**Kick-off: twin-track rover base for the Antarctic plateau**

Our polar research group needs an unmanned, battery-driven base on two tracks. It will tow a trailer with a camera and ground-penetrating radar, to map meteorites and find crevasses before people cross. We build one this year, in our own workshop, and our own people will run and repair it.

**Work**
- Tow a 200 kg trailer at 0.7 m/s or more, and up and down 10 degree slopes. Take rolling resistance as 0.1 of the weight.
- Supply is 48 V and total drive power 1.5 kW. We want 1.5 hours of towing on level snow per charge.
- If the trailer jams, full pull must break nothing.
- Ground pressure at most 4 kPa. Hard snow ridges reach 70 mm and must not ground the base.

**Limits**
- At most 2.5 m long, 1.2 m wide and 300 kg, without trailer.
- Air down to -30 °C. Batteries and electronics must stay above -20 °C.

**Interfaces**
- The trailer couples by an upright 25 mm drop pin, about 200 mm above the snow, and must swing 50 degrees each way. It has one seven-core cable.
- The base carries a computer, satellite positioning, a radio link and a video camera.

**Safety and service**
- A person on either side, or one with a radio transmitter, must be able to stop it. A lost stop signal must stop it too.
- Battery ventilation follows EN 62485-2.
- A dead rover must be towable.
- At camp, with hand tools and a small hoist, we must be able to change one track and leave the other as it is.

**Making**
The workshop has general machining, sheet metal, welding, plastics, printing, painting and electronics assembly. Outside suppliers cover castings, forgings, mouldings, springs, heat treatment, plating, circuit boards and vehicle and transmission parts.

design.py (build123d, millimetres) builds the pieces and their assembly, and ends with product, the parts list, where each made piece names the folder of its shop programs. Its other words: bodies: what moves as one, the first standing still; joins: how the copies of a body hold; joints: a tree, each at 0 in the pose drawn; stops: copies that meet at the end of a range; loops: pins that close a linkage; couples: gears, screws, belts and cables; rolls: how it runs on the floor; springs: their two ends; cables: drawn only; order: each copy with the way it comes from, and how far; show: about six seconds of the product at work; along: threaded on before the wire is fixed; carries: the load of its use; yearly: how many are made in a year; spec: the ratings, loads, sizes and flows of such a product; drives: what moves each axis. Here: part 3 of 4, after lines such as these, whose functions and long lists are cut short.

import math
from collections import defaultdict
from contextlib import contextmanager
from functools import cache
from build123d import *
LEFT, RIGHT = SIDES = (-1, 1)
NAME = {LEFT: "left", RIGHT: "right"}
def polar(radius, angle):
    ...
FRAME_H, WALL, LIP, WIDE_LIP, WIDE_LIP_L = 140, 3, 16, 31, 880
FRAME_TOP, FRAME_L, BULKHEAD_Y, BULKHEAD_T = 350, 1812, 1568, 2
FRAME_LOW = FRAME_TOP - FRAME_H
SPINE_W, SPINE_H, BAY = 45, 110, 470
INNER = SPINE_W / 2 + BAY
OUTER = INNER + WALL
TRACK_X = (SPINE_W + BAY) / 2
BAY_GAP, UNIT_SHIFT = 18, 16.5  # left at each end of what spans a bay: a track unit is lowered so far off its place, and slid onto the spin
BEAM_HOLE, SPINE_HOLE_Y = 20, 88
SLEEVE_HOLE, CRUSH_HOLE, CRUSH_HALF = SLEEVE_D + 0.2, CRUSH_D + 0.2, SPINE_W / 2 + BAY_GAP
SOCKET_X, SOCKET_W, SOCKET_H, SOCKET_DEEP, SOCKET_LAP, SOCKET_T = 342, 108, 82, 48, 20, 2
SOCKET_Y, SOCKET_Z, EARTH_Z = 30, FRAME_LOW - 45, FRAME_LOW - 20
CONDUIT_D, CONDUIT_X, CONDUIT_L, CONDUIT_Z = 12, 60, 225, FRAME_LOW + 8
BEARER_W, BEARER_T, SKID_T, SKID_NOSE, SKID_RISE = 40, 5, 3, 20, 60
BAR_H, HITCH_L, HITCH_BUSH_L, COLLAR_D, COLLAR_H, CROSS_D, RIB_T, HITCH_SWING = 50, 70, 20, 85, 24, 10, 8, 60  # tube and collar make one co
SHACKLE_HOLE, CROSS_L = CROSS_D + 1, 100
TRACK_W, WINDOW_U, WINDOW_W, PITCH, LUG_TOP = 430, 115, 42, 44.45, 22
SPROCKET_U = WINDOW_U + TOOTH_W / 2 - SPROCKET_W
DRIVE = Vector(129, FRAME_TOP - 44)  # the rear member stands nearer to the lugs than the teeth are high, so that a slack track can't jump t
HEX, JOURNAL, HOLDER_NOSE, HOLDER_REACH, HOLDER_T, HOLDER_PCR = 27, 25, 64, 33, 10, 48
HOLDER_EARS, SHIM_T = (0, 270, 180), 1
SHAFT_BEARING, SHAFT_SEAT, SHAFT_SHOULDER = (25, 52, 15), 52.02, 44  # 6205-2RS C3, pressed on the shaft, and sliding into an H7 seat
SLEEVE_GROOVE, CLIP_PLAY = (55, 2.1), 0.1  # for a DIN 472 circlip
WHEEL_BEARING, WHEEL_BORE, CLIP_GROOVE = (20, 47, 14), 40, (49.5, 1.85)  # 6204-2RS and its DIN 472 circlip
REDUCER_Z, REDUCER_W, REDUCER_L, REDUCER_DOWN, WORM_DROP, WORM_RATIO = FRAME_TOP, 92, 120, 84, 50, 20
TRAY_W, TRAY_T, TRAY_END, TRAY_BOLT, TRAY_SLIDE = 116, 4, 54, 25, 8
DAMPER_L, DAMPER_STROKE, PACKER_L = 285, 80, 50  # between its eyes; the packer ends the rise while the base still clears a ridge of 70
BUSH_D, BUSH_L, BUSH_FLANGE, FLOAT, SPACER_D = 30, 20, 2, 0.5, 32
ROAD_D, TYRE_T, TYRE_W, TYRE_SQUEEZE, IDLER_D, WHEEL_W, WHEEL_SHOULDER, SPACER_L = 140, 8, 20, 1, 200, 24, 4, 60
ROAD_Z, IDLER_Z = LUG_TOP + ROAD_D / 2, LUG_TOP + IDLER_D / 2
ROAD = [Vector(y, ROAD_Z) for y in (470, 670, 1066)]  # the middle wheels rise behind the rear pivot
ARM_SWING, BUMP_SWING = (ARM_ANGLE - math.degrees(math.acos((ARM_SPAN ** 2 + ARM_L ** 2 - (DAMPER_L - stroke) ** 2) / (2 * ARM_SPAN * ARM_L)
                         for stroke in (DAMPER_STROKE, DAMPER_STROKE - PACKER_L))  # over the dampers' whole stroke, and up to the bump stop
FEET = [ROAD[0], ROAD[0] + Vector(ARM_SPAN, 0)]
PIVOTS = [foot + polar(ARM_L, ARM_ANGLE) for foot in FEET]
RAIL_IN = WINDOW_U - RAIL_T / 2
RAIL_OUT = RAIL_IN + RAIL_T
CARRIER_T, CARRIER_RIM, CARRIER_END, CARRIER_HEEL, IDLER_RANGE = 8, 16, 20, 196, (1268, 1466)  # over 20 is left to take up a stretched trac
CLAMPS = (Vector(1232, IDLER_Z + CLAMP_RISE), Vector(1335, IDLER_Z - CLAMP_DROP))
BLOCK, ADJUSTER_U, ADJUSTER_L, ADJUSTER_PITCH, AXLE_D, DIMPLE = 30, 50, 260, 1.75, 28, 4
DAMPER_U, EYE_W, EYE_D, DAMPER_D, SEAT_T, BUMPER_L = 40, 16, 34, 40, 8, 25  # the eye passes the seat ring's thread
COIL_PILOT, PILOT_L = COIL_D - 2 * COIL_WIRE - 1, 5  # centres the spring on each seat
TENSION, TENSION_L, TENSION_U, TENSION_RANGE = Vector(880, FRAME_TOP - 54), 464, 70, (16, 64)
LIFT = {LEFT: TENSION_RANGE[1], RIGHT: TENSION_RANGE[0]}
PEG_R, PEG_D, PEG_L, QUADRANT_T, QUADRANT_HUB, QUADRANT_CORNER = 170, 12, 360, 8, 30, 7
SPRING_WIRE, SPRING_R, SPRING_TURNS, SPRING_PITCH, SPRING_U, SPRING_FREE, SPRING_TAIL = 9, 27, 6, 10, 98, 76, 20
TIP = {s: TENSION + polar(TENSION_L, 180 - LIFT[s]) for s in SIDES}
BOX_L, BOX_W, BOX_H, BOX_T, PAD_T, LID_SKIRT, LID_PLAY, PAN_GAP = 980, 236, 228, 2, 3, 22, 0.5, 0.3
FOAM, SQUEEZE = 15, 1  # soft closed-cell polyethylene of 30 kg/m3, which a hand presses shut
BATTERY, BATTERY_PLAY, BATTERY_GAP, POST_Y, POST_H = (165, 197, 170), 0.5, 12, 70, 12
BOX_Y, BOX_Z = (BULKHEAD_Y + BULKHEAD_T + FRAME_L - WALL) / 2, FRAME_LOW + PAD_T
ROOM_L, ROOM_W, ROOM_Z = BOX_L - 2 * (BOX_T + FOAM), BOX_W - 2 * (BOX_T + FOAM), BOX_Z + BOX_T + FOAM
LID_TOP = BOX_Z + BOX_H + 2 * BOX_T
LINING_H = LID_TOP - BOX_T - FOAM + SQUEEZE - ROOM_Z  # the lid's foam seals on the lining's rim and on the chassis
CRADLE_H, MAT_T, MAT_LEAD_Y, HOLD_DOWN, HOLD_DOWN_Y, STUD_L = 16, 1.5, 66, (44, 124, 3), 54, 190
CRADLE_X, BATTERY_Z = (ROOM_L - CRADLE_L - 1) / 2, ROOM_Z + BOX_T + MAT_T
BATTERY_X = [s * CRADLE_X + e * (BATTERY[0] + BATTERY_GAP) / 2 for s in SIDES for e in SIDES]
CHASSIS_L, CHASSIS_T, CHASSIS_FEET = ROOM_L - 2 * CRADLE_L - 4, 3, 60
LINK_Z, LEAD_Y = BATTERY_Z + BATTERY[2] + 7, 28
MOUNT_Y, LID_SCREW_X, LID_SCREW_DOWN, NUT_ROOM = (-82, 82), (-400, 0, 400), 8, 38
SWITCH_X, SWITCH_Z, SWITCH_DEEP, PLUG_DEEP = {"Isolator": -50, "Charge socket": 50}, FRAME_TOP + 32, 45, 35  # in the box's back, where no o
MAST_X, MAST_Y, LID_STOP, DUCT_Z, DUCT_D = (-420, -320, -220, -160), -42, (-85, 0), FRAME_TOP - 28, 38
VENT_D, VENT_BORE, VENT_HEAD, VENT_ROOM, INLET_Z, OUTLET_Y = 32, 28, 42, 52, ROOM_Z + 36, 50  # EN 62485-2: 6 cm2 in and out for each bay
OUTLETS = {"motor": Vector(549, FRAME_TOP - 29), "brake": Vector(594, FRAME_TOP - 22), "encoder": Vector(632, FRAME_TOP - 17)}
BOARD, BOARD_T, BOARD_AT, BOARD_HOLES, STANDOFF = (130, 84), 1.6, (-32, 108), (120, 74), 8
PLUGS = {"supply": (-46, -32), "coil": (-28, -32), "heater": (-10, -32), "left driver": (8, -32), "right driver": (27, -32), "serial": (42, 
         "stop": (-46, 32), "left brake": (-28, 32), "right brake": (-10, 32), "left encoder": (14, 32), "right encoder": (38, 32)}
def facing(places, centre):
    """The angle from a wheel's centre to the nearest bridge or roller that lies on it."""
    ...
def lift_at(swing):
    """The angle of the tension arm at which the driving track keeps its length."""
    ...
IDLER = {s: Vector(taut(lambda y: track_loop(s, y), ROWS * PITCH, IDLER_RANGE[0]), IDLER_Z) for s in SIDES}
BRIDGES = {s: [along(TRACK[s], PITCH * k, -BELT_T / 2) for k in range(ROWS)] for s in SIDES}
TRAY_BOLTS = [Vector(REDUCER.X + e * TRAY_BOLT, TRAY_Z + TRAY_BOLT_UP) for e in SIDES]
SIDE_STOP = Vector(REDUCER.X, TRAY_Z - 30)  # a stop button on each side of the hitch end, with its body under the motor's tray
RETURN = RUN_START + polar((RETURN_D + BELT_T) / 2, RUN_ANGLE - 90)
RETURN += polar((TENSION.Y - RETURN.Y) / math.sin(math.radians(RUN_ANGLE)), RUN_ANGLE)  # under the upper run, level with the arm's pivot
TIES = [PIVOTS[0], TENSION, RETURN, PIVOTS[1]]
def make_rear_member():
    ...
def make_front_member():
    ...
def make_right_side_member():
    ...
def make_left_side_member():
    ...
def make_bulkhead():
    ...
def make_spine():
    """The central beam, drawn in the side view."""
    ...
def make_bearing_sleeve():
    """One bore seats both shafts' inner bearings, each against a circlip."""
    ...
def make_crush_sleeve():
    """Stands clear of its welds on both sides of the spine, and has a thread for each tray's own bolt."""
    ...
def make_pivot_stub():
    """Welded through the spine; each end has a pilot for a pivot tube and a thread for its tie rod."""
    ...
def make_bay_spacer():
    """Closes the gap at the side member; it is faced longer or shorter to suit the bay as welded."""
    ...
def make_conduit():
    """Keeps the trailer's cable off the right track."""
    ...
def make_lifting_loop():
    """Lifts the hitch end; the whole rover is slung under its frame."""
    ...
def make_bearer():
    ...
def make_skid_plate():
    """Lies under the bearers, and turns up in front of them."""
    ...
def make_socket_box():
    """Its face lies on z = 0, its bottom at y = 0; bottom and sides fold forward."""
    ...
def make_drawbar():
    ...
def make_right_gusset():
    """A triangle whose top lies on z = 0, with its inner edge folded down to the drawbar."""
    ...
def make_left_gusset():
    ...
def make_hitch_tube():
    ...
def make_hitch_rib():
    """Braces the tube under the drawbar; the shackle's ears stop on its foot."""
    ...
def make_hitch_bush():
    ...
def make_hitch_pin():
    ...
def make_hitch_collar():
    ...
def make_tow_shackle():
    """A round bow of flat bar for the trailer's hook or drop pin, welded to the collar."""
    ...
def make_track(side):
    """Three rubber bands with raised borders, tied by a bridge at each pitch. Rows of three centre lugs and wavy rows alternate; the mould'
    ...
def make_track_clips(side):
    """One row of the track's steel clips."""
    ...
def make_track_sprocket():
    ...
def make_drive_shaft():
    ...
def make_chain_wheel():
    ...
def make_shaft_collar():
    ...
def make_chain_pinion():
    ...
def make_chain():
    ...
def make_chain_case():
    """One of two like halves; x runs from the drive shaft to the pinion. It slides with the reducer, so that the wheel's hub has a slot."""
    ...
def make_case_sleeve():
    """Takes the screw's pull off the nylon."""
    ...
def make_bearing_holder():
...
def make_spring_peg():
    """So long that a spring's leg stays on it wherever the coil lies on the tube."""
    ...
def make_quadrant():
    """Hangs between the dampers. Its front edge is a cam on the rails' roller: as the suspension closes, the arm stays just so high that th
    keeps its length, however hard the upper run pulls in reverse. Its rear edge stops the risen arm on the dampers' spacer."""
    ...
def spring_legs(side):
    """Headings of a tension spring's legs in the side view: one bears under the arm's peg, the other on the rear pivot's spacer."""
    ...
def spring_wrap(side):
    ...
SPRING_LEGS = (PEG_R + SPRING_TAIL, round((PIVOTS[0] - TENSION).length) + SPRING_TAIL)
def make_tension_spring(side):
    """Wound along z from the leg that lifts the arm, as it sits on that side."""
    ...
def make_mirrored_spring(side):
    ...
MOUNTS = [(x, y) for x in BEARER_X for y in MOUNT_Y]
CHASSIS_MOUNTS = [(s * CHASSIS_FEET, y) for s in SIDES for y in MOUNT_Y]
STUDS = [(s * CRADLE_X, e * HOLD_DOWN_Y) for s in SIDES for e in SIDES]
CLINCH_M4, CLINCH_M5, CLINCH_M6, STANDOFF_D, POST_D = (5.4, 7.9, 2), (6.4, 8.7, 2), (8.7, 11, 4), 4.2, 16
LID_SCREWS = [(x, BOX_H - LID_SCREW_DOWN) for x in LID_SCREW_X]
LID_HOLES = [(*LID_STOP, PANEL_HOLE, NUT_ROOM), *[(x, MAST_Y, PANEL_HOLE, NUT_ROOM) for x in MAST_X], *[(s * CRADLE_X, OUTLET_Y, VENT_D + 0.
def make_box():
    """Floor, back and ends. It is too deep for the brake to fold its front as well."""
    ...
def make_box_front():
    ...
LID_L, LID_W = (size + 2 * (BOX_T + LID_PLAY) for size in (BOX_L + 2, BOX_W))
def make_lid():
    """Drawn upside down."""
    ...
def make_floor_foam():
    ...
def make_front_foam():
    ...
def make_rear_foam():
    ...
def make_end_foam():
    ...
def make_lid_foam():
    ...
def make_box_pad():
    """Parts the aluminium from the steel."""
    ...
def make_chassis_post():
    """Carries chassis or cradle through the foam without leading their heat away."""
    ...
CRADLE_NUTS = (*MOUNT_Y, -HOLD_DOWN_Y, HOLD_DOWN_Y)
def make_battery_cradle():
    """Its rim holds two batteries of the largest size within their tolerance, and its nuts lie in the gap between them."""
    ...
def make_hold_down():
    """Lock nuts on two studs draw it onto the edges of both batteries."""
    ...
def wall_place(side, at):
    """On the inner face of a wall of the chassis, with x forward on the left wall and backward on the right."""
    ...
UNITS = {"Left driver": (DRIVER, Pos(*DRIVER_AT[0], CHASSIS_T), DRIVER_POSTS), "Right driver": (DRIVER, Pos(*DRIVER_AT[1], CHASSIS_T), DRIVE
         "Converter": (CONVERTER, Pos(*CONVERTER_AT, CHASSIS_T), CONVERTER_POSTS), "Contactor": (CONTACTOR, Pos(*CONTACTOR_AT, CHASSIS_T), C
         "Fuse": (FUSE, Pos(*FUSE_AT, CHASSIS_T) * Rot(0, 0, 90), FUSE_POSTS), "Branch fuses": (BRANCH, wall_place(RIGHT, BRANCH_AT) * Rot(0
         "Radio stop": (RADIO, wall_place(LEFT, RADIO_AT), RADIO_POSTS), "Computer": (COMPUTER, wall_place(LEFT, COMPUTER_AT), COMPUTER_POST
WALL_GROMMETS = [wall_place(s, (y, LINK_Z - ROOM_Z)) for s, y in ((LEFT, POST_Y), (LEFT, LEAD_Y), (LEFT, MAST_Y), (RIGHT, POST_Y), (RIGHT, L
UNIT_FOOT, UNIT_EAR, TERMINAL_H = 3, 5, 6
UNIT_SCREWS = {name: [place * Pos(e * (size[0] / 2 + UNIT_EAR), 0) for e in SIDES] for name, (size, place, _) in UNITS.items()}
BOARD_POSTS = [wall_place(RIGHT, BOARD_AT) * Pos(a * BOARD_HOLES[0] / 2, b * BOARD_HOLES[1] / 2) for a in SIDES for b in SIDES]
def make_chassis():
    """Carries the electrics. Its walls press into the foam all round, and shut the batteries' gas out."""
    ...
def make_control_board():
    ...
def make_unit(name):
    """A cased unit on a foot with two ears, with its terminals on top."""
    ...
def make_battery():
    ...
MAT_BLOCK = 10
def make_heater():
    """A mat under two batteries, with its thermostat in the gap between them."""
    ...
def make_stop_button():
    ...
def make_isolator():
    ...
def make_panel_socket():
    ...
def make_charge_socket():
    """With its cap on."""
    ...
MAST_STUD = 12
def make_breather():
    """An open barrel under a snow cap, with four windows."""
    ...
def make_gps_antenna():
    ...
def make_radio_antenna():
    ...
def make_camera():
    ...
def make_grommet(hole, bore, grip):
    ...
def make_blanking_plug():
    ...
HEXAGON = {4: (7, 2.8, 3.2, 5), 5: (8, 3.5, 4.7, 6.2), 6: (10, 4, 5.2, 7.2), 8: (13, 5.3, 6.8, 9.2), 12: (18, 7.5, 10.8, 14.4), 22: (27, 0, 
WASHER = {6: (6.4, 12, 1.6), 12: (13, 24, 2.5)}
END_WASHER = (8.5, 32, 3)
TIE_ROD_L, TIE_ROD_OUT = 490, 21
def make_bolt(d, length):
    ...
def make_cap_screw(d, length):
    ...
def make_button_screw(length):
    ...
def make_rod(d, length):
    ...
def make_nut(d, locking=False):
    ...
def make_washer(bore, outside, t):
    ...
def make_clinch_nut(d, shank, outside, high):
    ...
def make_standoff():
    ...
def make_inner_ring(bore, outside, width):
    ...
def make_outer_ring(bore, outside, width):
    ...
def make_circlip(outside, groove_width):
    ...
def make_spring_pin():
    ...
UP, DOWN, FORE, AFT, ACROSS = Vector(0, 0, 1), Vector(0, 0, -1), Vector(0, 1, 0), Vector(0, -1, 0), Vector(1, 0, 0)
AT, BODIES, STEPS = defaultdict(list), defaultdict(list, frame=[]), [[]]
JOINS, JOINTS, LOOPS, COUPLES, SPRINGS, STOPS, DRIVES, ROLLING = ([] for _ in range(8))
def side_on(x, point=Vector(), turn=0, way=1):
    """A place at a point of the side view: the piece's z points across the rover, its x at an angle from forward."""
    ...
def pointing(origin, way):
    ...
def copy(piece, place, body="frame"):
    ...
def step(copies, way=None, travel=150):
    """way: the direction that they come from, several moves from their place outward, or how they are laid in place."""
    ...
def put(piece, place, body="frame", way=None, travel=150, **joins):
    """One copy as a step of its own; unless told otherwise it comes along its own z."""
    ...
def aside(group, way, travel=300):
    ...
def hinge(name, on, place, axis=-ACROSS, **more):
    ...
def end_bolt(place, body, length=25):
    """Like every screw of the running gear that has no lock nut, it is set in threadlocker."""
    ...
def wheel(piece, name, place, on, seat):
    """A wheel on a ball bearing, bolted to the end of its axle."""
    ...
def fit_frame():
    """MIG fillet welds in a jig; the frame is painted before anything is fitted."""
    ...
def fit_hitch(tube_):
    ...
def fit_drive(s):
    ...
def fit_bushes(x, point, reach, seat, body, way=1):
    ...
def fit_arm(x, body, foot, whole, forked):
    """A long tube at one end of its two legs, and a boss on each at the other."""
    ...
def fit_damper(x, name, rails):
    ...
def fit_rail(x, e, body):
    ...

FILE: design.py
def fit_undercarriage(s):
    """Rails, arms, dampers, road wheels and idler; gives the treads that run on the track, and what the tension arm stops on."""
    x, side, treads = s * TRACK_X, NAME[s], []
    rear, front, rails, idler = f"{side} suspension", f"{side} front arm", f"{side} rails", f"{side} idler"
    swing = hinge(rear, "frame", side_on(x, PIVOTS[0]), range=[0, round(BUMP_SWING, 2)])
    hinge(rails, rear, side_on(x, FEET[0]))
    hinge(front, "frame", side_on(x, PIVOTS[1]))
    LOOPS.append({"between": [front, rails], "at": side_on(x, FEET[1]).position, "axis": ACROSS})
    fit_rail(x, LEFT, rails)
    for p in ROAD:
        put("Wheel axle", side_on(x, p), rails)
    with aside(f"{side} rear arm", ACROSS, 400):
        fit_arm(x, rear, FEET[0], FEET[0], PIVOTS[0])
    with aside(front, ACROSS, 400):
        fit_arm(x, front, FEET[1], PIVOTS[1], FEET[1])
    dampers = [fit_damper(x + e * DAMPER_U, f"{side} damper {k}", rails) for k, e in enumerate(SIDES, 1)]
    STOPS.append({"joint": rear, "at": 0, "between": dampers[0][:2]})
    STOPS.append({"joint": rear, "at": round(BUMP_SWING, 2), "between": dampers[0][::2]})
    swing["holds_by"] = dampers[0][1::2]
    if LIFT[s] < lift_at(ARM_SWING):
        swing["after"] = {f"{side} tension arm": math.ceil(lift_at(ARM_SWING) - LIFT[s])}
    spacer, cam = put("Damper spacer", side_on(x - EYE_GAP / 2, PIVOTS[0]), way=AFT), f"{side} cam roller"
    with aside(cam, DOWN):
        roller = put("Cam roller", side_on(x - EYE_GAP / 2 + BUSH_FLANGE, FEET[1]), cam)
        fit_bushes(x, FEET[1], EYE_GAP / 2 - BUSH_FLANGE, roller, cam)
    hinge(cam, rails, side_on(x, FEET[1]))
    put("Rail pivot", side_on(x, FEET[1]), rails, travel=300)
    for p in PIVOTS:
        put("Pivot tube", side_on(x, p), travel=500)
        for e in SIDES:
            put("Pivot spacer", side_on(x + e * RAIL_IN, p, 0, e))
    travel = [round(y - IDLER[s].X, 1) for y in IDLER_RANGE]
    turns, adjusters = [round(360 * mm / ADJUSTER_PITCH) for mm in travel], [f"{side} adjuster {k}" for k in (1, 2)]
    with aside(f"{side} adjusters", ACROSS, 400):
        put("Adjuster bar", side_on(x, CLAMPS[0]), rails)
        for name, e in zip(adjusters, SIDES):
            head = pointing((x + e * ADJUSTER_U, IDLER[s].X - AXLE_D / 2 + DIMPLE - ADJUSTER_L, IDLER_Z), AFT)
            put("Nut M12", pointing((x + e * ADJUSTER_U, CLAMPS[0].X - BLOCK / 2, IDLER_Z), AFT), rails)
            put("Adjuster screw", head, name, travel=ADJUSTER_L + 20)
            hinge(name, rails, head, FORE, type="screw", pitch=ADJUSTER_PITCH, range=turns, after={idler: travel[1]})
    fit_rail(x, RIGHT, rails)
    for e in SIDES:
        end_bolt(side_on(x + e * RAIL_OUT, FEET[1], 0, e), rails)
    for k, (p, e) in enumerate(((p, e) for p in ROAD for e in SIDES), 1):
        put("Wheel spacer", side_on(x + e * RAIL_OUT, p, 0, e), rails)
        treads.append(wheel("Road wheel", f"{side} road wheel {k}", side_on(x + e * (RAIL_OUT + SPACER_L - WHEEL_SHOULDER), p, 0, e), rails, WHEEL_SHOULDER))
        if e == s:
            ROLLING.append([f"{side} road wheel {k}", treads[-1]])

    slide = {"name": idler, "type": "slide", "on": rails, "moves": idler, "at": side_on(x, IDLER[s]).position, "axis": FORE, "range": travel, "after": {name: turns[0] for name in adjusters}}
    JOINTS.append(slide)
    outside = RAIL_OUT + CARRIER_T
    with aside(idler, FORE, 400):
        put("Idler axle", side_on(x, IDLER[s], 180), idler)
        for k, e in enumerate(SIDES, 1):
            carrier = put("Idler carrier", side_on(x + e * (RAIL_OUT + CARRIER_T / 2), IDLER[s]), idler, e * ACROSS)
            put("Wheel spacer", side_on(x + e * outside, IDLER[s], 0, e), idler)
            treads.append(wheel("Idler wheel", f"{side} idler wheel {k}", side_on(x + e * (outside + SPACER_L - WHEEL_SHOULDER), IDLER[s], 0, e), idler, WHEEL_SHOULDER))
    for e in SIDES:
        for p in CLAMPS[::-1]:
            washer, _ = end_bolt(side_on(x + e * outside, p, 0, e), rails, 35)
        put("Washer M12", side_on(x + e * RAIL_IN, CLAMPS[1], 0, -e), rails, travel=30)
        put("Lock nut M12", side_on(x + e * (RAIL_IN - WASHER[12][2]), CLAMPS[1], 0, -e), rails, travel=30)
    slide["holds_by"] = [washer, carrier]
    return treads, (roller, spacer)


def fit_tension_arm(s, stops):
    x, side, turn = s * TRACK_X, NAME[s], 180 - LIFT[s]
    arm, out = f"{side} tension arm", Vector(0, *tuple(polar(1, turn))[:2])
    hinge(arm, "frame", side_on(x, TENSION), range=[a - LIFT[s] for a in TENSION_RANGE])
    tube_ = put("Tension tube", side_on(x - TENSION_HALF, TENSION), arm)
    quadrant = put("Quadrant", side_on(x, TENSION, turn), arm, travel=300, weld=[tube_])
    legs = [put("Tension leg", side_on(x + e * TENSION_U, TENSION, turn), arm, out, weld=[tube_]) for e in SIDES]
    put("Tension axle", side_on(x, TIP[s]), arm, out, weld=legs)
    put("Spring peg", side_on(x, TENSION + polar(PEG_R, turn)), arm, travel=PEG_L + 50, weld=legs)
    moving, fixed = spring_legs(s)
    for e in SIDES:
        spring = put(f"{side.title()} {'tension' if e > 0 else 'mirrored'} spring", side_on(x + e * SPRING_U, TENSION), way=e * ACROSS)
        tips = [side_on(x + e * u, TENSION + polar(SPRING_R, a + across) + polar(length, a)).position
                for u, a, across, length in ((SPRING_U + SPRING_PITCH * spring_wrap(s) / 360, fixed, 90, SPRING_LEGS[1]), (SPRING_U, moving, -90, SPRING_LEGS[0]))]
        SPRINGS.append({"copy": spring, "from": ["frame", tips[0]], "to": [arm, tips[1]]})
    fit_bushes(x, TENSION, TENSION_HALF, tube_, arm)
    put("Pivot tube", side_on(x, TENSION), travel=500)
    STOPS.extend({"joint": arm, "at": a - LIFT[s], "between": [quadrant, stop]} for a, stop in zip(TENSION_RANGE, stops))
    return [wheel("Tension wheel", f"{side} tension wheel {k}", side_on(x + e * SPROCKET_U, TIP[s], facing(BRIDGES[s], TIP[s]), e), arm, TENSION_SHOULDER) for k, e in enumerate(SIDES, 1)]


def fit_return_wheels(s):
    """They stand as close as the dampers, on a spacer of the same kind, so that the front arm's legs rise outside them."""
    x, half = s * TRACK_X, EYE_GAP / 2
    put("Pivot tube", side_on(x, RETURN))
    put("Damper spacer", side_on(x - half, RETURN), travel=300)
    for k, e in enumerate(SIDES, 1):
        name, place = f"{NAME[s]} return wheel {k}", side_on(x + e * (half + 0.2), RETURN, 0, e)
        put("Return wheel", place, name, travel=200)
        put("Return spacer", place * Pos(0, 0, WHEEL_W + 0.2))
        hinge(name, "frame", place)


def fit_track(s, sprockets, toothed, treads):
    x, side = s * TRACK_X, NAME[s]
    track = copy(f"{side.title()} track", side_on(x))
    clips = [copy(f"{side.title()} track clips", side_on(x + e * WINDOW_U)) for e in SIDES]
    step([track, *clips], s * ACROSS, BAY)
    body_of = {name: body for body, names in BODIES.items() for name in names}
    pairs = [(tread, sprockets[0], track) for tread in treads] + [(*pair, belt) for *pair, row in zip(toothed, sprockets, clips) for belt in (track, row)]
    COUPLES.extend({"follows": body_of[follower], "drive": f"{side} drive", "between": [follower, sprocket], "belt": belt} for follower, sprocket, belt in pairs)


def fit_track_unit(s):
    """All that lies inside a track is set up on the bench, on a jig with the spine's hole pattern. With the idler backed off, the slack, endless belt
    is slipped over it from the side, and the arm's springs are wound by 12 degrees only. The unit is then lowered into its bay and slid onto the spine.
    It comes out the same way for a new track, and leaves the other side alone."""
    side = NAME[s]
    with aside(f"{side} track unit", [s * UNIT_SHIFT * ACROSS, 400 * UP]):
        sprockets = fit_drive(s)
        with aside(f"{side} undercarriage", DOWN):
            treads, stops = fit_undercarriage(s)
        with aside(f"{side} tension arm", [30 * FORE, 300 * UP] if s == LEFT else UP):
            toothed = fit_tension_arm(s, stops)
        with aside(f"{side} return wheels", UP):
            fit_return_wheels(s)
        fit_track(s, sprockets, toothed, treads)


def close_side(s):
    """What passes through the side member. The holder's shim is chosen last, when the rods are tight."""
    for p in TIES + TRAY_BOLTS:
        put("Bay spacer", side_on(s * (INNER - BAY_GAP), p, 0, s), way=UP)
    for p in TIES:
        put("Tie rod", side_on(s * (OUTER + TIE_ROD_OUT), p, 0, s), travel=TIE_ROD_L)
        put("Washer M12", side_on(s * OUTER, p, 0, s))
        put("Lock nut M12", side_on(s * (OUTER + WASHER[12][2]), p, 0, s))
    for p in TRAY_BOLTS:
        end_bolt(side_on(s * (CRUSH_HALF + TRAY_T), p, 0, s), "frame")
        seat = side_on(s * (INNER - BAY_GAP - TRAY_T), p, 0, -s)
        put("Bolt M12x45", side_on(s * OUTER, p, 0, s))
        put("Washer M12", seat, travel=30)
        put("Lock nut M12", seat * Pos(0, 0, WASHER[12][2]), travel=30)
    holder = side_on(s * (OUTER + SHIM_T), DRIVE, 90 + 90 * s, -s)
    with aside(f"{NAME[s]} bearing holder", s * ACROSS):
        put("Bearing holder", holder)
        put("Holder shim", holder, travel=60)
    for a in HOLDER_EARS:
        put("Bolt M8x25", side_on(s * (OUTER + SHIM_T + HOLDER_T), DRIVE + polar(HOLDER_PCR, a), 0, s))
        put("Lock nut M8", side_on(s * INNER, DRIVE + polar(HOLDER_PCR, a), 0, -s), travel=20)
    fit_panel("Stop button", side_on(s * OUTER, SIDE_STOP, 0, s), WALL)


def fit_panel(piece, place, wall=BOX_T, nut="Panel nut", travel=SWITCH_DEEP + 5):
    put(piece, place, travel=travel)
    put(nut, place * Pos(0, 0, -wall) * Rot(180, 0, 0), travel=travel)


CHASSIS_PLACE = Pos(0, BOX_Y, ROOM_Z)
BOARD_PLACE = CHASSIS_PLACE * wall_place(RIGHT, BOARD_AT) * Pos(0, 0, STANDOFF - CHASSIS_T)
BOX_BACK, SKID_Z = BOX_Y - BOX_W / 2, FRAME_LOW - BEARER_T - SKID_T

def fit_box(bulkhead):
    """The front and the corners are TIG welded, and the lining is glued in afterwards."""
    for x, y in MOUNTS:
        put("Box pad", Pos(x, BOX_Y + y, FRAME_LOW))
    with aside("box", UP):
        box = put("Box", Pos(0, BOX_Y, BOX_Z))
        front = put("Box front", Plane((0, BOX_Y + BOX_W / 2, BOX_Z + BOX_H / 2), ACROSS, AFT).location, way=FORE, weld=[box])
        screws = [(x, e, BOX_Z + z) for x, z in LID_SCREWS for e in SIDES]
        for x, e, z in screws:
            put("Clinch nut M5", pointing((x, BOX_Y + e * (BOX_W / 2 - BOX_T), z), -e * FORE), travel=30, press=[front if e > 0 else box])
        put("Floor foam", Pos(0, BOX_Y, BOX_Z + BOX_T), travel=300, glue=[box])
        middle = ROOM_Z + LINING_H / 2
        for e in SIDES:
            put("End foam", side_on(e * ROOM_L / 2, Vector(BOX_Y, middle), 0, e), way=UP, travel=300, glue=[box])
        for piece, y, wall in (("Rear foam", BOX_Y - ROOM_W / 2, box), ("Front foam", BOX_Y + ROOM_W / 2 + FOAM, front)):
            put(piece, Plane((0, y, middle), ACROSS, AFT).location, way=UP, travel=300, glue=[wall])
    # Once the cables are drawn in, the duct and the chassis's grommets are stopped with sealing putty
    put("Duct grommet", pointing((0, BOX_BACK + BOX_T, DUCT_Z), FORE), travel=40, snap=[bulkhead])
    for s in SIDES:
        fit_panel("Breather", pointing((s * CRADLE_X, BOX_BACK, INLET_Z), AFT), nut="Vent nut", travel=20)
    for x, y in MOUNTS:
        put("Chassis post", Pos(x, BOX_Y + y, BOX_Z + BOX_T), travel=300)
    for s in SIDES:
        with aside(f"{NAME[s]} cradle", UP):
            place = Pos(s * CRADLE_X, BOX_Y, ROOM_Z)
            cradle = put("Battery cradle", place)
            for y in CRADLE_NUTS:
                put("Clinch nut M6", place * (Pos(0, y, BOX_T) if y in MOUNT_Y else pointing((0, y, 0), DOWN)), press=[cradle])
            put("Heater", place * Pos(0, 0, BOX_T))
    with aside("electrics", UP):
        chassis = put("Chassis", CHASSIS_PLACE)
        for x, y in CHASSIS_MOUNTS:
            put("Clinch nut M6", CHASSIS_PLACE * Pos(x, y, CHASSIS_T), press=[chassis])
        for place in WALL_GROMMETS:
            put("Grommet", CHASSIS_PLACE * place, travel=40, snap=[chassis])
        for post in BOARD_POSTS:
            put("Stand-off", CHASSIS_PLACE * post * Pos(0, 0, -CHASSIS_T), way=ACROSS, press=[chassis])
        for screw in sum(UNIT_SCREWS.values(), []):
            put("Clinch nut M4", CHASSIS_PLACE * screw * Pos(0, 0, -CHASSIS_T) * Rot(180, 0, 0), press=[chassis])
        for name, (_, place, _) in UNITS.items():
            put(name, CHASSIS_PLACE * place, way=UP, travel=200)
            for screw in UNIT_SCREWS[name]:
                put("Cap screw M4x8", CHASSIS_PLACE * screw * Pos(0, 0, UNIT_FOOT), travel=20)
        put("Control board", BOARD_PLACE, travel=40)
        for post in BOARD_POSTS:
            put("Cap screw M3x6", CHASSIS_PLACE * post * Pos(0, 0, STANDOFF - CHASSIS_T + BOARD_T), travel=20)
    put("Skid plate", Pos(0, BOX_Y, SKID_Z), way=DOWN)
    for x, y in MOUNTS:
        put("Mount screw", pointing((x, BOX_Y + y, SKID_Z), DOWN))
    for piece, x in SWITCH_X.items():
        fit_panel(piece, pointing((x, BOX_BACK, SWITCH_Z), AFT))
    for x in BATTERY_X:
        put("Battery", Pos(x, BOX_Y, BATTERY_Z), travel=300)
    for x, y in STUDS:
        put("Battery stud", Pos(x, BOX_Y + y, ROOM_Z - CLINCH_M6[2] + STUD_L), travel=STUD_L + 20)
    for s in SIDES:
        put("Hold-down", Pos(s * CRADLE_X, BOX_Y, BATTERY_Z + BATTERY[2]))
    for x, y in STUDS:
        put("Lock nut M6", Pos(x, BOX_Y + y, BATTERY_Z + BATTERY[2] + HOLD_DOWN[2]))
    with aside("lid", UP):
        lid = put("Lid", Pos(0, BOX_Y, LID_TOP) * Rot(180, 0, 0))
        put("Lid foam", Pos(0, BOX_Y, LID_TOP - BOX_T - FOAM), way=DOWN, glue=[lid])
        for piece, (x, y, *_) in zip(("Stop button", "Radio antenna", "GPS antenna", "Camera", "Radio antenna", "Breather", "Breather"), LID_HOLES):
            fit_panel(piece, Pos(x, BOX_Y + y, LID_TOP), nut="Vent nut" if piece == "Breather" else "Panel nut")
    for x, e, z in screws:
        put("Cap screw M5x8", pointing((x, BOX_Y + e * LID_W / 2, z), e * FORE), travel=20)


def fit_rover():
    hitch, bulkhead = fit_frame()
    fit_hitch(hitch)
    for s in SIDES:
        fit_track_unit(s)
        close_side(s)
    fit_box(bulkhead)


fit_rover()


# ---- Cables
LANE = DUCT_Z - 8  # along the spine, over its stubs
SLACK_L, SLACK_W, SLACK_Z, SLACK_X = 70, 25, LINK_Z + 11.5, 40  # a loop in each lead to the lid lets it be lifted far enough to plug them in and out


def lead(d, colour, *corners):
    """A cable along straights from corner to corner, with each corner rounded to more than three diameters."""
    points = [Vector(p) for p in corners]
    ways = [(b - a).normalized() for a, b in zip(points, points[1:])]
    through = [["frame", points[0], ways[0]]]
    for corner, before, after in zip(points[1:], ways, ways[1:]):
        back = max(3.3 * d * math.tan(math.radians(before.get_angle(after)) / 2), d)
        through += [["frame", corner - before * back, before], ["frame", corner + after * back, after]]
    return {"d": d, "finish": f"{colour} rubber", "through": through + [["frame", points[-1], ways[-1]]]}


def terminal(unit, post, out=0):
    (_, _, height), place, posts = UNITS[unit]
    return (CHASSIS_PLACE * place * Pos(*posts[post], height + TERMINAL_H + out)).position


def plug(name, out=0):
    return (BOARD_PLACE * Pos(*PLUGS[name], BOARD_T + out)).position


def post(battery, end, toward):
    return Vector(BATTERY_X[battery] + toward * POST_D / 2, BOX_Y + end * POST_Y, LINK_Z)


def pole(piece, k, side, out=0):
    """One of the two terminals under a switch or socket."""
    return (AT[piece][k] * Pos(5 * side, 0, -out - (PLUG_DEEP if "socket" in piece else SWITCH_DEEP))).position


def inside(x, y, z):
    return (CHASSIS_PLACE * Pos(x, y, z)).position


def level(point, z):
    return Vector(point.X, point.Y, z)


def arch(d, colour, a, b, z):
    return lead(d, colour, a, level(a, z), level(b, z), b)


def down_spine(s, name, rise=0):
    """From the box's duct along the inside of the spine, out through a grommet and across to a gland of the motor."""
    y, z, end = OUTLETS[name].X, OUTLETS[name].Y + rise, REDUCER_Z - WORM_DROP + rise
    return [(3 * s, BULKHEAD_Y + 45, z), (3 * s, y, z), (70 * s, y, z), (150 * s, y, end), (s * (TRACK_X - GLAND_R[name]), y, end)]


def through_wall(s, y, up=0):
    """From a battery bay through a grommet of the chassis."""
    return [Vector(s * (CHASSIS_L / 2 + out), BOX_Y + y, LINK_Z + up) for out in (30, -30)]


def power_leads():
    minus, fuse, feed = terminal("Left driver", "minus"), terminal("Fuse", "in"), terminal("Contactor", "in")
    yield from (lead(7, "red", post(k, end, 1), post(k + 1, end, -1)) for k, end in enumerate((-1, 1, -1)))
    for s, colour, battery, end in ((LEFT, "black", 0, minus), (RIGHT, "red", 3, fuse)):
        yield lead(7, colour, post(battery, 1, -s), post(battery, 1, -3 * s), (s * (CRADLE_X + 25), BOX_Y + LEAD_Y - 2, LINK_Z), (end.X, BOX_Y + LEAD_Y - 2, LINK_Z), end + 40 * UP, end)
    yield lead(7, "red", terminal("Fuse", "out"), terminal("Fuse", "out", 40), inside(20, 20, 140), pole("Isolator", 0, 1, 45), pole("Isolator", 0, 1))
    yield lead(7, "red", pole("Isolator", 0, -1), pole("Isolator", 0, -1, 30), terminal("Contactor", "in", 50), feed)
    yield lead(6, "red", feed, terminal("Contactor", "in", 30), terminal("Branch fuses", "feed", 34), terminal("Branch fuses", "feed"))
    yield lead(4, "red", terminal("Branch fuses", "charge"), terminal("Branch fuses", "charge", 30), pole("Charge socket", 0, 1, 40), pole("Charge socket", 0, 1))
    yield lead(6, "black", pole("Charge socket", 0, -1), pole("Charge socket", 0, -1, 40), terminal("Right driver", "minus", 50), terminal("Right driver", "minus"))
    yield lead(3, "red", terminal("Branch fuses", "converter"), terminal("Branch fuses", "converter", 30), terminal("Converter", "plus", 60), terminal("Converter", "plus"))
    yield arch(6, "black", minus, terminal("Right driver", "minus"), minus.Z + 24)
    yield arch(3, "black", minus, terminal("Converter", "minus"), minus.Z + 14)
    for s in SIDES:
        driver = f"{NAME[s].title()} driver"
        yield arch(6, "red", terminal("Contactor", "out"), terminal(driver, "plus"), feed.Z + 24)
        for name, colour, rise in (("motor plus", "red", -3), ("motor minus", "black", 3)):
            yield lead(5, colour, terminal(driver, name), level(terminal(driver, name), OUTLETS["motor"].Y + rise), *down_spine(s, "motor", rise))


def stop_leads():
    """One loop: board, the radio stop's relay, the lid's button, the left and the right one, and back."""
    under, low = FRAME_TOP - SPINE_H + 20, FRAME_TOP - SPINE_H - 18

    def to_side(s, k):
        x, y = 3 * s, SIDE_STOP.X
        return [(9 * s, BULKHEAD_Y + 45, LANE), (9 * s, y + 150, LANE), (x, y + 60, under), (x, y, under), (x, y, low), (60 * s, y, low), pole("Stop button", k, 1, 60), pole("Stop button", k, 1)]

    yield lead(3, "yellow", plug("stop"), plug("stop", 60), terminal("Radio stop", "loop in", 40), terminal("Radio stop", "loop in"))
    yield lead(3, "yellow", terminal("Radio stop", "loop out"), terminal("Radio stop", "loop out", 60), inside(SLACK_X, -30, 157), pole("Stop button", 2, 1, 13), pole("Stop button", 2, 1))
    yield lead(3, "yellow", pole("Stop button", 2, -1), pole("Stop button", 2, -1, 13), inside(SLACK_X, -40, 157), inside(-9, -10, 90), *to_side(LEFT, 0))
    yield lead(3, "yellow", pole("Stop button", 0, -1), pole("Stop button", 0, -1, 60), (-60, SIDE_STOP.X - 8, low), (60, SIDE_STOP.X - 8, low), pole("Stop button", 1, -1, 60), pole("Stop button", 1, -1))
    yield lead(3, "yellow", plug("stop") + 2.5 * AFT, plug("stop", 50) + 2.5 * AFT, *to_side(RIGHT, 1))


def harness():
    yield from power_leads()
    yield from stop_leads()
    for s in SIDES:
        for name in ("brake", "encoder"):
            yield lead(4, "grey", plug(f"{NAME[s]} {name}"), plug(f"{NAME[s]} {name}", 45), *down_spine(s, name))
        signal = terminal(f"{NAME[s].title()} driver", "signal")
        yield lead(3, "grey", plug(f"{NAME[s]} driver"), plug(f"{NAME[s]} driver", 14), level(signal, plug("coil").Z), signal)
        mat = Vector(s * CRADLE_X, BOX_Y + MAT_LEAD_Y, ROOM_Z + BOX_T + MAT_BLOCK)
        yield lead(4, "grey", mat, level(mat, LINK_Z), (s * (CRADLE_X - 60), BOX_Y + LEAD_Y + 3.6, LINK_Z), *through_wall(s, LEAD_Y + 3.6), inside(s * 50, 10, 160), plug("heater", 60), plug("heater"))
    for unit, out in (("Computer", 24), ("Radio stop", 44)):
        yield lead(4, "grey", terminal("Converter", "out 1"), terminal("Converter", "out 1", 16), terminal(unit, "supply", out), terminal(unit, "supply"))
    yield lead(4, "grey", terminal("Converter", "out 2"), terminal("Converter", "out 2", 70), plug("supply", 75) + 40 * UP, plug("supply", 38), plug("supply"))
    yield lead(4, "grey", plug("coil"), plug("coil", 44), terminal("Contactor", "coil", 46), terminal("Contactor", "coil"))
    yield lead(3, "grey", plug("serial"), plug("serial", 34), terminal("Computer", "serial", 44), terminal("Computer", "serial"))
    for k, (x, unit) in enumerate(zip(MAST_X, ("Computer", "Computer", "Computer", "Radio stop"))):
        stud, y, up = Vector(x, BOX_Y + MAST_Y, LID_TOP - MAST_STUD), MAST_Y + 3.2 * (k % 2 - 0.5), 3.2 * (0.5 - k // 2)
        end = terminal(unit, f"mast {k}", 20)
        top = level(stud, SLACK_Z)
        slack = [top, top + SLACK_L * FORE, top + SLACK_L * FORE - SLACK_W * ACROSS, (x - SLACK_W, BOX_Y + y, LINK_Z + up)]
        yield lead(3, "black", stud, *slack, *through_wall(LEFT, y, up), level(end, LINK_Z - 14), end, terminal(unit, f"mast {k}"))
    pipe, socket = Vector(CONDUIT_X - 25, WALL + CONDUIT_D / 2, CONDUIT_Z), Vector(SOCKET_X - SOCKET_W / 2 + PLUG_DEEP, SOCKET_Y, SOCKET_Z)
    yield lead(5, "black", terminal("Computer", "trailer"), terminal("Computer", "trailer", 34), (0, BULKHEAD_Y + 50, LANE), (0, TRAY_BOLTS[0].X - 30, LANE),
               (0, DRIVE.X + 60, DRIVE.Y - 44), (0, SOCKET_Y, DRIVE.Y - 44), (0, SOCKET_Y, pipe.Z), pipe, (socket.X + 40, pipe.Y, pipe.Z), socket + 40 * ACROSS, socket)
    yield lead(2.5, "green", socket + 7 * UP, (SOCKET_X, SOCKET_Y, SOCKET_Z + 7), (SOCKET_X, SOCKET_Y, EARTH_Z), (SOCKET_X, WALL + 12, EARTH_Z))


# ---- The pieces
BLACK, BRIGHT, ZINC, STEEL, S355, ALLOY, SHEET = "#17181b paint", "#b9bcc2 paint", "zinc steel", "mild steel S235", "structural steel S355", "aluminium 6061-T6", "aluminium 5052-H32"


def made(material, finish, *names, **more):
    return {name: {"folder": name.lower().replace(" ", "_").replace("-", "_"), "material": material, "finish": finish, **more} for name in names}


def bought(name, material, finish, grams=None, **more):
    return {"bought": name, "material": material, "finish": finish, **({"grams": grams} if grams else {}), **more}


def thread(male, d, pitch, start, end):
    return {"male": male, "d": d, "pitch": pitch, "from": start, "to": end}


def panel(name, finish, grams, deep):
    return bought(name, "PA6-GF30", finish, grams, threads=[thread(True, 22, 1.5, (0, 0, 0), (0, 0, -deep))])


MOTOR = "permanent-magnet DC motor 48 V 750 W 3000 rpm with spring-applied brake 24 V 12 W and its latching hand release, 500-line encoder and sealed, keyed sockets"
WORM_GEAR = "sealed worm reducer size 50, 20:1"
DAMPER = f"hydraulic damper, {DAMPER_L} between eyes, {DAMPER_STROKE} stroke, threaded body M40x1.5, with bump stop and {PACKER_L} mm packer"
TRACK_NAME = {s: f"snowmobile track 430 wide, 76 pitches of 44.45, with steel clips ({NAME[s]})" for s in SIDES}
PIECES = {
    **made(STEEL, BLACK, "Rear member", "Front member", "Left side member", "Right side member", "Bulkhead", "Bearer", "Socket box", "Hitch rib", "Conduit",
           "Motor tray", "Arm leg", "Tension leg"),
    **made(S355, BLACK, "Hitch tube", "Hitch collar", "Tow shackle", "Quadrant", "Arm tube", "Arm boss", "Tension tube", "Tension axle", "Spring peg", "Crush sleeve", "Pivot stub"),
    **made(STEEL, BRIGHT, "Spine", "Drawbar", "Left gusset", "Right gusset", "Lifting loop"),
    **made(S355, BRIGHT, "Bearing sleeve"),
    **made(S355, ZINC, "Hitch pin", inside=BLACK),
    **made(S355, ZINC, "Wheel spacer", "Idler carrier"),
    **made("alloy steel 42CrMo4", ZINC, "Pivot tube"),
    **made("steel C45", ZINC, "Drive shaft", "Wheel axle", "Rail pivot", "Idler axle", "Shaft collar"),
    **made("aluminium 7075-T6", "aluminium", "Cam roller"),
    **made("steel C45", "blackened steel", "Chain wheel", "Chain pinion"),
    **made("phosphor bronze", "#d9cfa8 metal", "Hitch bush"),
    **made(ALLOY, "aluminium", "Bearing holder", "Rail", "Adjuster bar", "Pivot spacer", "Damper spacer", "Return spacer", "Bay spacer", "Case sleeve"),
    **made("phenolic laminate", "#6b4a2b plastic", "Chassis post"),
    **made("HDPE", "#55585c plastic", "Track sprocket", "Tension wheel", "Wear strip"),
    **made("PA6", "#9a9c9e plastic", "Road wheel", "Idler wheel"),
    **made("acetal (POM)", "white plastic", "Pivot bush", "Box pad", "Return wheel"),
    **made("PA12", "#2c2d30 plastic", "Chain case"),
    **made("rubber NR", "black rubber", "Tyre"),
    **made("spring steel", "#2a2b2e paint", "Coil spring", *(f"{side} {hand} spring" for side in ("Left", "Right") for hand in ("tension", "mirrored"))),
    **made(SHEET, "#4b4d52 paint", "Box", "Box front", "Lid"),
    **made(SHEET, "aluminium", "Chassis", "Holder shim", "Battery cradle", "Hold-down", "Skid plate"),
    **made("foam", "#8fa3b0 plastic", "Floor foam", "Front foam", "Rear foam", "End foam", "Lid foam"),
    **made("FR4", "green plastic", "Control board"),
    **{f"{NAME[s].title()} track": bought(TRACK_NAME[s], "rubber NR", "#3c3e45 rubber") for s in SIDES},
    **{f"{NAME[s].title()} track clips": bought(TRACK_NAME[s], "steel C45", "#b3a69e metal", flexible=True) for s in SIDES},
    "Motor": bought(MOTOR, STEEL, "black paint", 5600), "Motor rotor": bought(MOTOR, STEEL, "copper", 3000),
    "Brake": bought(MOTOR, STEEL, "#8d9094 paint", 1300), "Encoder": bought(MOTOR, ALLOY, "black paint", 150),
    "Reducer": bought(WORM_GEAR, "aluminium A380", "#9ea2a6 paint", 2200,
                      threads=[thread(False, d, {6: 1, 8: 1.25}[d], start, Vector(start) + Vector(way) * deep) for d, start, way, deep in REDUCER_TAPS]),
    "Reducer worm": bought(WORM_GEAR, "case-hardening steel 16MnCr5", "steel", 470),
    "Reducer shaft": bought(WORM_GEAR, "steel C45", "steel", 1200, threads=[thread(False, 8, 1.25, (0, 0, SHAFT_END), (0, 0, SHAFT_END - 22))]),
    "Key": bought("parallel key DIN 6885 B 8x7x18", "steel C45", "steel"),
    "End washer": bought("shaft end washer 8.5 x 32 x 3", STEEL, ZINC),
    "Chain": bought("roller chain ISO 606 08B-1, 50 links with connecting link", "steel C45", "blackened steel", 440),
    "Damper": bought(DAMPER, STEEL, "#8d9094 paint", 620, threads=[thread(True, DAMPER_D, 1.5, (0, 0, 22), (0, 0, 60))]),
    "Damper rod": bought(DAMPER, "steel C45", "chrome", 480), "Bump stop": bought(DAMPER, "rubber NR", "black rubber"),
    "Packer": bought(DAMPER, "acetal (POM)", "black plastic"),
    "Preload ring": bought("self-locking spring seat ring M40x1.5", ALLOY, "aluminium", threads=[thread(False, DAMPER_D, 1.5, (0, 0, 0), (0, 0, SEAT_T + PILOT_L))]),
    "Circlip": bought("circlip DIN 472 47x1.75", "spring steel", "blackened steel", flexible=True),
    "Sleeve circlip": bought("circlip DIN 472 52x2", "spring steel", "blackened steel", flexible=True),
    "Spring pin": bought(f"slotted spring pin ISO 8752 {CROSS_D}x{CROSS_L}", "spring steel", "blackened steel"),
    "Grommet": bought("cable grommet 20 x 12", "rubber EPDM", "black rubber"),
    "Duct grommet": bought("cable grommet 38 x 33", "rubber EPDM", "black rubber"),
    "Blanking plug": bought("blanking grommet 56", "rubber EPDM", "#17181b rubber"),
    "Battery": bought("sealed lead battery 12 V 45 Ah with folding handle", "ABS", "#3a3d42 plastic", 14500),
    **{name: bought("four-quadrant DC motor driver 48 V 25 A, 60 A peak, with current limit and under-voltage cut-off", ALLOY, "#2d4f7c paint", 380) for name in ("Left driver", "Right driver")},
    "Converter": bought("DC-DC converter 48 V to 24 V 150 W, fused, with under-voltage cut-off, 2 outputs", ALLOY, "aluminium", 250),
    "Contactor": bought("DC contactor 48 V 100 A, coil 24 V 6 W", "PA6-GF30 V0", "black plastic", 400),
    "Fuse": bought("bolt-down fuse 80 V 60 A, slow, in its holder", "PA6-GF30 V0", "black plastic", 90),
    "Branch fuses": bought("two-way fuse block 80 V with fuses of 20 A and 7.5 A", "PA6-GF30 V0", "black plastic", 70),
    "Radio stop": bought("radio emergency stop receiver 24 V 1 W, with its paired hand transmitter and a relay of 3 A that opens when the signal is lost", "ABS V0", "yellow plastic", 60),
    "Heater": bought("battery heating mat 24 V 20 W with thermostat and thermal fuse", "silicone", "#b5482a rubber", 130),
    "Computer": bought("PC/104 computer 24 V 20 W with RS-232 port, video input with a fused 24 V camera feed, GPS receiver and radio modem", ALLOY, "#6b6e72 paint", 600),
    "Stop button": panel("mushroom emergency stop button 22 mm, normally closed, 24 V 3 A", "red plastic", 60, SWITCH_DEEP),
    "Isolator": panel("battery isolator switch 60 V 100 A", "red plastic", 150, SWITCH_DEEP),
    "Trailer socket": panel("sealed 7-pole panel socket, keyed", "black plastic", 50, PLUG_DEEP),
    "Charge socket": panel("sealed 2-pole panel socket 60 V 20 A, keyed, touch-proof, with cap", "black plastic", 50, PLUG_DEEP),
    "Breather": bought("hooded vent plug M32x1.5, 6 cm2 open", "PA6-GF30", "black plastic", 15, threads=[thread(True, VENT_D, 1.5, (0, 0, 0), (0, 0, -MAST_STUD))]),
    "Vent nut": bought("panel nut M32x1.5", "PA6-GF30", "black plastic", threads=[thread(False, VENT_D, 1.5, (0, 0, 0), (0, 0, HEXAGON[VENT_D][2]))]),
    "GPS antenna": panel("active GPS antenna, stud mount", "white plastic", 150, MAST_STUD),
    "Radio antenna": panel("UHF whip antenna, stud mount", "black plastic", 90, MAST_STUD),
    "Camera": panel("sealed, heated video camera 24 V 4 W, stud mount", "#c9cbcd plastic", 420, MAST_STUD),
    "Panel nut": bought("panel nut M22x1.5", "brass C360", "nickel", threads=[thread(False, 22, 1.5, (0, 0, 0), (0, 0, HEXAGON[22][2]))]),
    **{f"{kind} {ring} ring": bought(f"ball bearing {number} with low-temperature grease", "bearing steel 100Cr6", "steel")
       for kind, number in (("Wheel bearing", "6204-2RS"), ("Shaft bearing", "6205-2RS C3")) for ring in ("inner", "outer")},
    **{name: {"bought": f"{standard} {name.split()[-1]}"} for name in AT for kind, standard in
       (("Bolt", "ISO4017"), ("Cap screw", "ISO4762"), ("Lock nut", "ISO10511"), ("Nut", "ISO4032"), ("Washer", "ISO7089"), ("Clinch nut", "CLINCH")) if name.startswith(kind + " M")},
    "Adjuster screw": {"bought": f"ISO4017 M12x{ADJUSTER_L}"}, "Tie rod": {"bought": f"ROD M12x{TIE_ROD_L}"}, "Set screw": {"bought": "ISO4026 M6x8"},
    "Battery stud": {"bought": f"ROD M6x{STUD_L}"},
    "Mount screw": {"bought": "ISO7380 M6x35", "material": "stainless steel 304", "finish": "stainless steel"},
    "Earth screw": {"bought": "ISO4762 M5x12"}, "Stand-off": {"bought": f"STANDOFF M3x{STANDOFF}"},
}

if __name__ == "__main__":
    assembly = Compound(children=[
        *[p * make_track(LEFT) for p in AT["Left track"]],  # Left track
        *[p * make_track_clips(LEFT) for p in AT["Left track clips"]],  # Left track clips
        *[p * make_track(RIGHT) for p in AT["Right track"]],  # Right track
        *[p * make_track_clips(RIGHT) for p in AT["Right track clips"]],  # Right track clips
        *[p * make_coil_spring() for p in AT["Coil spring"]],  # Coil spring
        *[p * make_spine() for p in AT["Spine"]],  # Spine
        *[p * make_bearing_sleeve() for p in AT["Bearing sleeve"]],  # Bearing sleeve
        *[p * make_crush_sleeve() for p in AT["Crush sleeve"]],  # Crush sleeve
        *[p * make_pivot_stub() for p in AT["Pivot stub"]],  # Pivot stub
        *[p * make_lifting_loop() for p in AT["Lifting loop"]],  # Lifting loop
        *[p * make_rear_member() for p in AT["Rear member"]],  # Rear member
        *[p * make_bulkhead() for p in AT["Bulkhead"]],  # Bulkhead
        *[p * make_left_side_member() for p in AT["Left side member"]],  # Left side member
        *[p * make_right_side_member() for p in AT["Right side member"]],  # Right side member
        *[p * make_front_member() for p in AT["Front member"]],  # Front member
        *[p * make_bearer() for p in AT["Bearer"]],  # Bearer
        *[p * make_socket_box() for p in AT["Socket box"]],  # Socket box
        *[p * make_conduit() for p in AT["Conduit"]],  # Conduit
        *[p * make_drawbar() for p in AT["Drawbar"]],  # Drawbar
        *[p * make_left_gusset() for p in AT["Left gusset"]],  # Left gusset
        *[p * make_right_gusset() for p in AT["Right gusset"]],  # Right gusset
        *[p * make_hitch_tube() for p in AT["Hitch tube"]],  # Hitch tube
        *[p * make_hitch_rib() for p in AT["Hitch rib"]],  # Hitch rib
        *[p * make_blanking_plug() for p in AT["Blanking plug"]],  # Blanking plug
        *[p * make_grommet(BEAM_HOLE, 12, WALL) for p in AT["Grommet"]],  # Grommet
        *[p * make_panel_socket() for p in AT["Trailer socket"]],  # Trailer socket
        *[p * make_nut(22) for p in AT["Panel nut"]],  # Panel nut
        *[p * make_cap_screw(5, 12) for p in AT["Earth screw"]],  # Earth screw
        *[p * make_nut(5, True) for p in AT["Lock nut M5"]],  # Lock nut M5
        *[p * make_hitch_bush() for p in AT["Hitch bush"]],  # Hitch bush
        *[p * make_hitch_pin() for p in AT["Hitch pin"]],  # Hitch pin
        *[p * make_hitch_collar() for p in AT["Hitch collar"]],  # Hitch collar
        *[p * make_tow_shackle() for p in AT["Tow shackle"]],  # Tow shackle
        *[p * make_spring_pin() for p in AT["Spring pin"]],  # Spring pin
        *[p * make_circlip(*SLEEVE_GROOVE) for p in AT["Sleeve circlip"]],  # Sleeve circlip
        *[p * make_inner_ring(*SHAFT_BEARING) for p in AT["Shaft bearing inner ring"]],  # Shaft bearing inner ring
        *[p * make_outer_ring(*SHAFT_BEARING) for p in AT["Shaft bearing outer ring"]],  # Shaft bearing outer ring
        *[p * make_drive_shaft() for p in AT["Drive shaft"]],  # Drive shaft
        *[p * make_chain_wheel() for p in AT["Chain wheel"]],  # Chain wheel
        *[p * make_rod(6, 8) for p in AT["Set screw"]],  # Set screw
        *[p * make_shaft_collar() for p in AT["Shaft collar"]],  # Shaft collar
        *[p * make_track_sprocket() for p in AT["Track sprocket"]],  # Track sprocket
        *[p * make_motor_tray() for p in AT["Motor tray"]],  # Motor tray
        *[p * make_reducer() for p in AT["Reducer"]],  # Reducer
        *[p * make_reducer_worm() for p in AT["Reducer worm"]],  # Reducer worm
        *[p * make_reducer_shaft() for p in AT["Reducer shaft"]],  # Reducer shaft
        *[p * make_bolt(8, 16) for p in AT["Bolt M8x16"]],  # Bolt M8x16
        *[p * make_motor() for p in AT["Motor"]],  # Motor
        *[p * make_motor_rotor() for p in AT["Motor rotor"]],  # Motor rotor
        *[p * make_brake() for p in AT["Brake"]],  # Brake
        *[p * make_encoder() for p in AT["Encoder"]],  # Encoder
        *[p * make_cap_screw(8, 20) for p in AT["Cap screw M8x20"]],  # Cap screw M8x20
        *[p * make_key() for p in AT["Key"]],  # Key
        *[p * make_chain_pinion() for p in AT["Chain pinion"]],  # Chain pinion
        *[p * make_washer(*END_WASHER) for p in AT["End washer"]],  # End washer
        *[p * make_bolt(8, 20) for p in AT["Bolt M8x20"]],  # Bolt M8x20
        *[p * make_chain() for p in AT["Chain"]],  # Chain
        *[p * make_chain_case() for p in AT["Chain case"]],  # Chain case
        *[p * make_case_sleeve() for p in AT["Case sleeve"]],  # Case sleeve
        *[p * make_washer(*WASHER[6]) for p in AT["Washer M6"]],  # Washer M6
        *[p * make_cap_screw(6, 50) for p in AT["Cap screw M6x50"]],  # Cap screw M6x50
        *[p * make_cap_screw(4, 16) for p in AT["Cap screw M4x16"]],  # Cap screw M4x16
        *[p * make_nut(4, True) for p in AT["Lock nut M4"]],  # Lock nut M4
        *[p * make_washer(*WASHER[12]) for p in AT["Washer M12"]],  # Washer M12
        *[p * make_nut(12, True) for p in AT["Lock nut M12"]],  # Lock nut M12
        *[p * make_rail() for p in AT["Rail"]],  # Rail
        *[p * make_wear_strip() for p in AT["Wear strip"]],  # Wear strip
        *[p * make_cap_screw(5, 35) for p in AT["Cap screw M5x35"]],  # Cap screw M5x35
        *[p * make_wheel_axle() for p in AT["Wheel axle"]],  # Wheel axle
        *[p * make_arm_tube() for p in AT["Arm tube"]],  # Arm tube
        *[p * make_arm_leg() for p in AT["Arm leg"]],  # Arm leg
        *[p * make_arm_boss() for p in AT["Arm boss"]],  # Arm boss
        *[p * make_pivot_bush() for p in AT["Pivot bush"]],  # Pivot bush
        *[p * make_damper() for p in AT["Damper"]],  # Damper
        *[p * make_damper_rod() for p in AT["Damper rod"]],  # Damper rod
        *[p * make_packer() for p in AT["Packer"]],  # Packer
        *[p * make_bump_stop() for p in AT["Bump stop"]],  # Bump stop
        *[p * make_damper_spacer() for p in AT["Damper spacer"]],  # Damper spacer
        *[p * make_cam_roller() for p in AT["Cam roller"]],  # Cam roller
        *[p * make_preload_ring() for p in AT["Preload ring"]],  # Preload ring
        *[p * make_rail_pivot() for p in AT["Rail pivot"]],  # Rail pivot
        *[p * make_pivot_tube() for p in AT["Pivot tube"]],  # Pivot tube
        *[p * make_pivot_spacer() for p in AT["Pivot spacer"]],  # Pivot spacer
        *[p * make_adjuster_bar() for p in AT["Adjuster bar"]],  # Adjuster bar
        *[p * make_bolt(12, 25) for p in AT["Bolt M12x25"]],  # Bolt M12x25
        *[p * make_wheel_spacer() for p in AT["Wheel spacer"]],  # Wheel spacer
        *[p * make_road_wheel() for p in AT["Road wheel"]],  # Road wheel
        *[p * make_inner_ring(*WHEEL_BEARING) for p in AT["Wheel bearing inner ring"]],  # Wheel bearing inner ring
        *[p * make_outer_ring(*WHEEL_BEARING) for p in AT["Wheel bearing outer ring"]],  # Wheel bearing outer ring
        *[p * make_circlip(*CLIP_GROOVE) for p in AT["Circlip"]],  # Circlip
        *[p * make_tyre() for p in AT["Tyre"]],  # Tyre
        *[p * make_idler_axle() for p in AT["Idler axle"]],  # Idler axle
        *[p * make_idler_carrier() for p in AT["Idler carrier"]],  # Idler carrier
        *[p * make_idler_wheel() for p in AT["Idler wheel"]],  # Idler wheel
        *[p * make_bolt(12, 35) for p in AT["Bolt M12x35"]],  # Bolt M12x35
        *[p * make_nut(12) for p in AT["Nut M12"]],  # Nut M12
        *[p * make_bolt(12, ADJUSTER_L) for p in AT["Adjuster screw"]],  # Adjuster screw
        *[p * make_tension_tube() for p in AT["Tension tube"]],  # Tension tube
        *[p * make_tension_leg() for p in AT["Tension leg"]],  # Tension leg
        *[p * make_tension_axle() for p in AT["Tension axle"]],  # Tension axle
        *[p * make_spring_peg() for p in AT["Spring peg"]],  # Spring peg
        *[p * make_mirrored_spring(LEFT) for p in AT["Left mirrored spring"]],  # Left mirrored spring
        *[p * make_tension_spring(LEFT) for p in AT["Left tension spring"]],  # Left tension spring
        *[p * make_quadrant() for p in AT["Quadrant"]],  # Quadrant
        *[p * make_tension_wheel() for p in AT["Tension wheel"]],  # Tension wheel
        *[p * make_return_wheel() for p in AT["Return wheel"]],  # Return wheel
        *[p * make_return_spacer() for p in AT["Return spacer"]],  # Return spacer
        *[p * make_bay_spacer() for p in AT["Bay spacer"]],  # Bay spacer
        *[p * make_bolt(12, 45) for p in AT["Bolt M12x45"]],  # Bolt M12x45
        *[p * make_bearing_holder() for p in AT["Bearing holder"]],  # Bearing holder
        *[p * make_holder_shim() for p in AT["Holder shim"]],  # Holder shim
        *[p * make_nut(8, True) for p in AT["Lock nut M8"]],  # Lock nut M8
        *[p * make_bolt(8, 25) for p in AT["Bolt M8x25"]],  # Bolt M8x25
        *[p * make_mirrored_spring(RIGHT) for p in AT["Right mirrored spring"]],  # Right mirrored spring
        *[p * make_tension_spring(RIGHT) for p in AT["Right tension spring"]],  # Right tension spring
        *[p * make_rod(12, TIE_ROD_L) for p in AT["Tie rod"]],  # Tie rod
        *[p * make_box_pad() for p in AT["Box pad"]],  # Box pad

        *[p * make_box() for p in AT["Box"]],  # Box
        *[p * make_box_front() for p in AT["Box front"]],  # Box front
        *[p * make_clinch_nut(6, *CLINCH_M6) for p in AT["Clinch nut M6"]],  # Clinch nut M6
        *[p * make_clinch_nut(5, *CLINCH_M5) for p in AT["Clinch nut M5"]],  # Clinch nut M5
        *[p * make_floor_foam() for p in AT["Floor foam"]],  # Floor foam
        *[p * make_end_foam() for p in AT["End foam"]],  # End foam
        *[p * make_rear_foam() for p in AT["Rear foam"]],  # Rear foam
        *[p * make_front_foam() for p in AT["Front foam"]],  # Front foam
        *[p * make_grommet(DUCT_D, 33, BOX_BACK + BOX_T - BULKHEAD_Y) for p in AT["Duct grommet"]],  # Duct grommet
        *[p * make_chassis_post() for p in AT["Chassis post"]],  # Chassis post
        *[p * make_chassis() for p in AT["Chassis"]],  # Chassis
        *[p * make_clinch_nut(4, *CLINCH_M4) for p in AT["Clinch nut M4"]],  # Clinch nut M4
        *[p * make_standoff() for p in AT["Stand-off"]],  # Stand-off
        *[p * make_unit("Left driver") for p in AT["Left driver"]],  # Left driver
        *[p * make_cap_screw(4, 8) for p in AT["Cap screw M4x8"]],  # Cap screw M4x8
        *[p * make_unit("Right driver") for p in AT["Right driver"]],  # Right driver
        *[p * make_unit("Converter") for p in AT["Converter"]],  # Converter
        *[p * make_unit("Contactor") for p in AT["Contactor"]],  # Contactor
        *[p * make_unit("Fuse") for p in AT["Fuse"]],  # Fuse
        *[p * make_unit("Branch fuses") for p in AT["Branch fuses"]],  # Branch fuses
        *[p * make_unit("Radio stop") for p in AT["Radio stop"]],  # Radio stop
        *[p * make_heater() for p in AT["Heater"]],  # Heater
        *[p * make_unit("Computer") for p in AT["Computer"]],  # Computer
        *[p * make_control_board() for p in AT["Control board"]],  # Control board
        *[p * make_cap_screw(3, 6) for p in AT["Cap screw M3x6"]],  # Cap screw M3x6
        *[p * make_battery_cradle() for p in AT["Battery cradle"]],  # Battery cradle
        *[p * make_skid_plate() for p in AT["Skid plate"]],  # Skid plate
        *[p * make_button_screw(35) for p in AT["Mount screw"]],  # Mount screw
        *[p * make_stop_button() for p in AT["Stop button"]],  # Stop button
        *[p * make_isolator() for p in AT["Isolator"]],  # Isolator
        *[p * make_charge_socket() for p in AT["Charge socket"]],  # Charge socket
        *[p * make_battery() for p in AT["Battery"]],  # Battery
        *[p * make_hold_down() for p in AT["Hold-down"]],  # Hold-down
        *[p * make_rod(6, STUD_L) for p in AT["Battery stud"]],  # Battery stud
        *[p * make_nut(6, True) for p in AT["Lock nut M6"]],  # Lock nut M6
        *[p * make_lid() for p in AT["Lid"]],  # Lid
        *[p * make_lid_foam() for p in AT["Lid foam"]],  # Lid foam
        *[p * make_radio_antenna() for p in AT["Radio antenna"]],  # Radio antenna
        *[p * make_gps_antenna() for p in AT["GPS antenna"]],  # GPS antenna
        *[p * make_camera() for p in AT["Camera"]],  # Camera
        *[p * make_breather() for p in AT["Breather"]],  # Breather
        *[p * make_nut(VENT_D) for p in AT["Vent nut"]],  # Vent nut
        *[p * make_cap_screw(5, 8) for p in AT["Cap screw M5x8"]],  # Cap screw M5x8
    ])
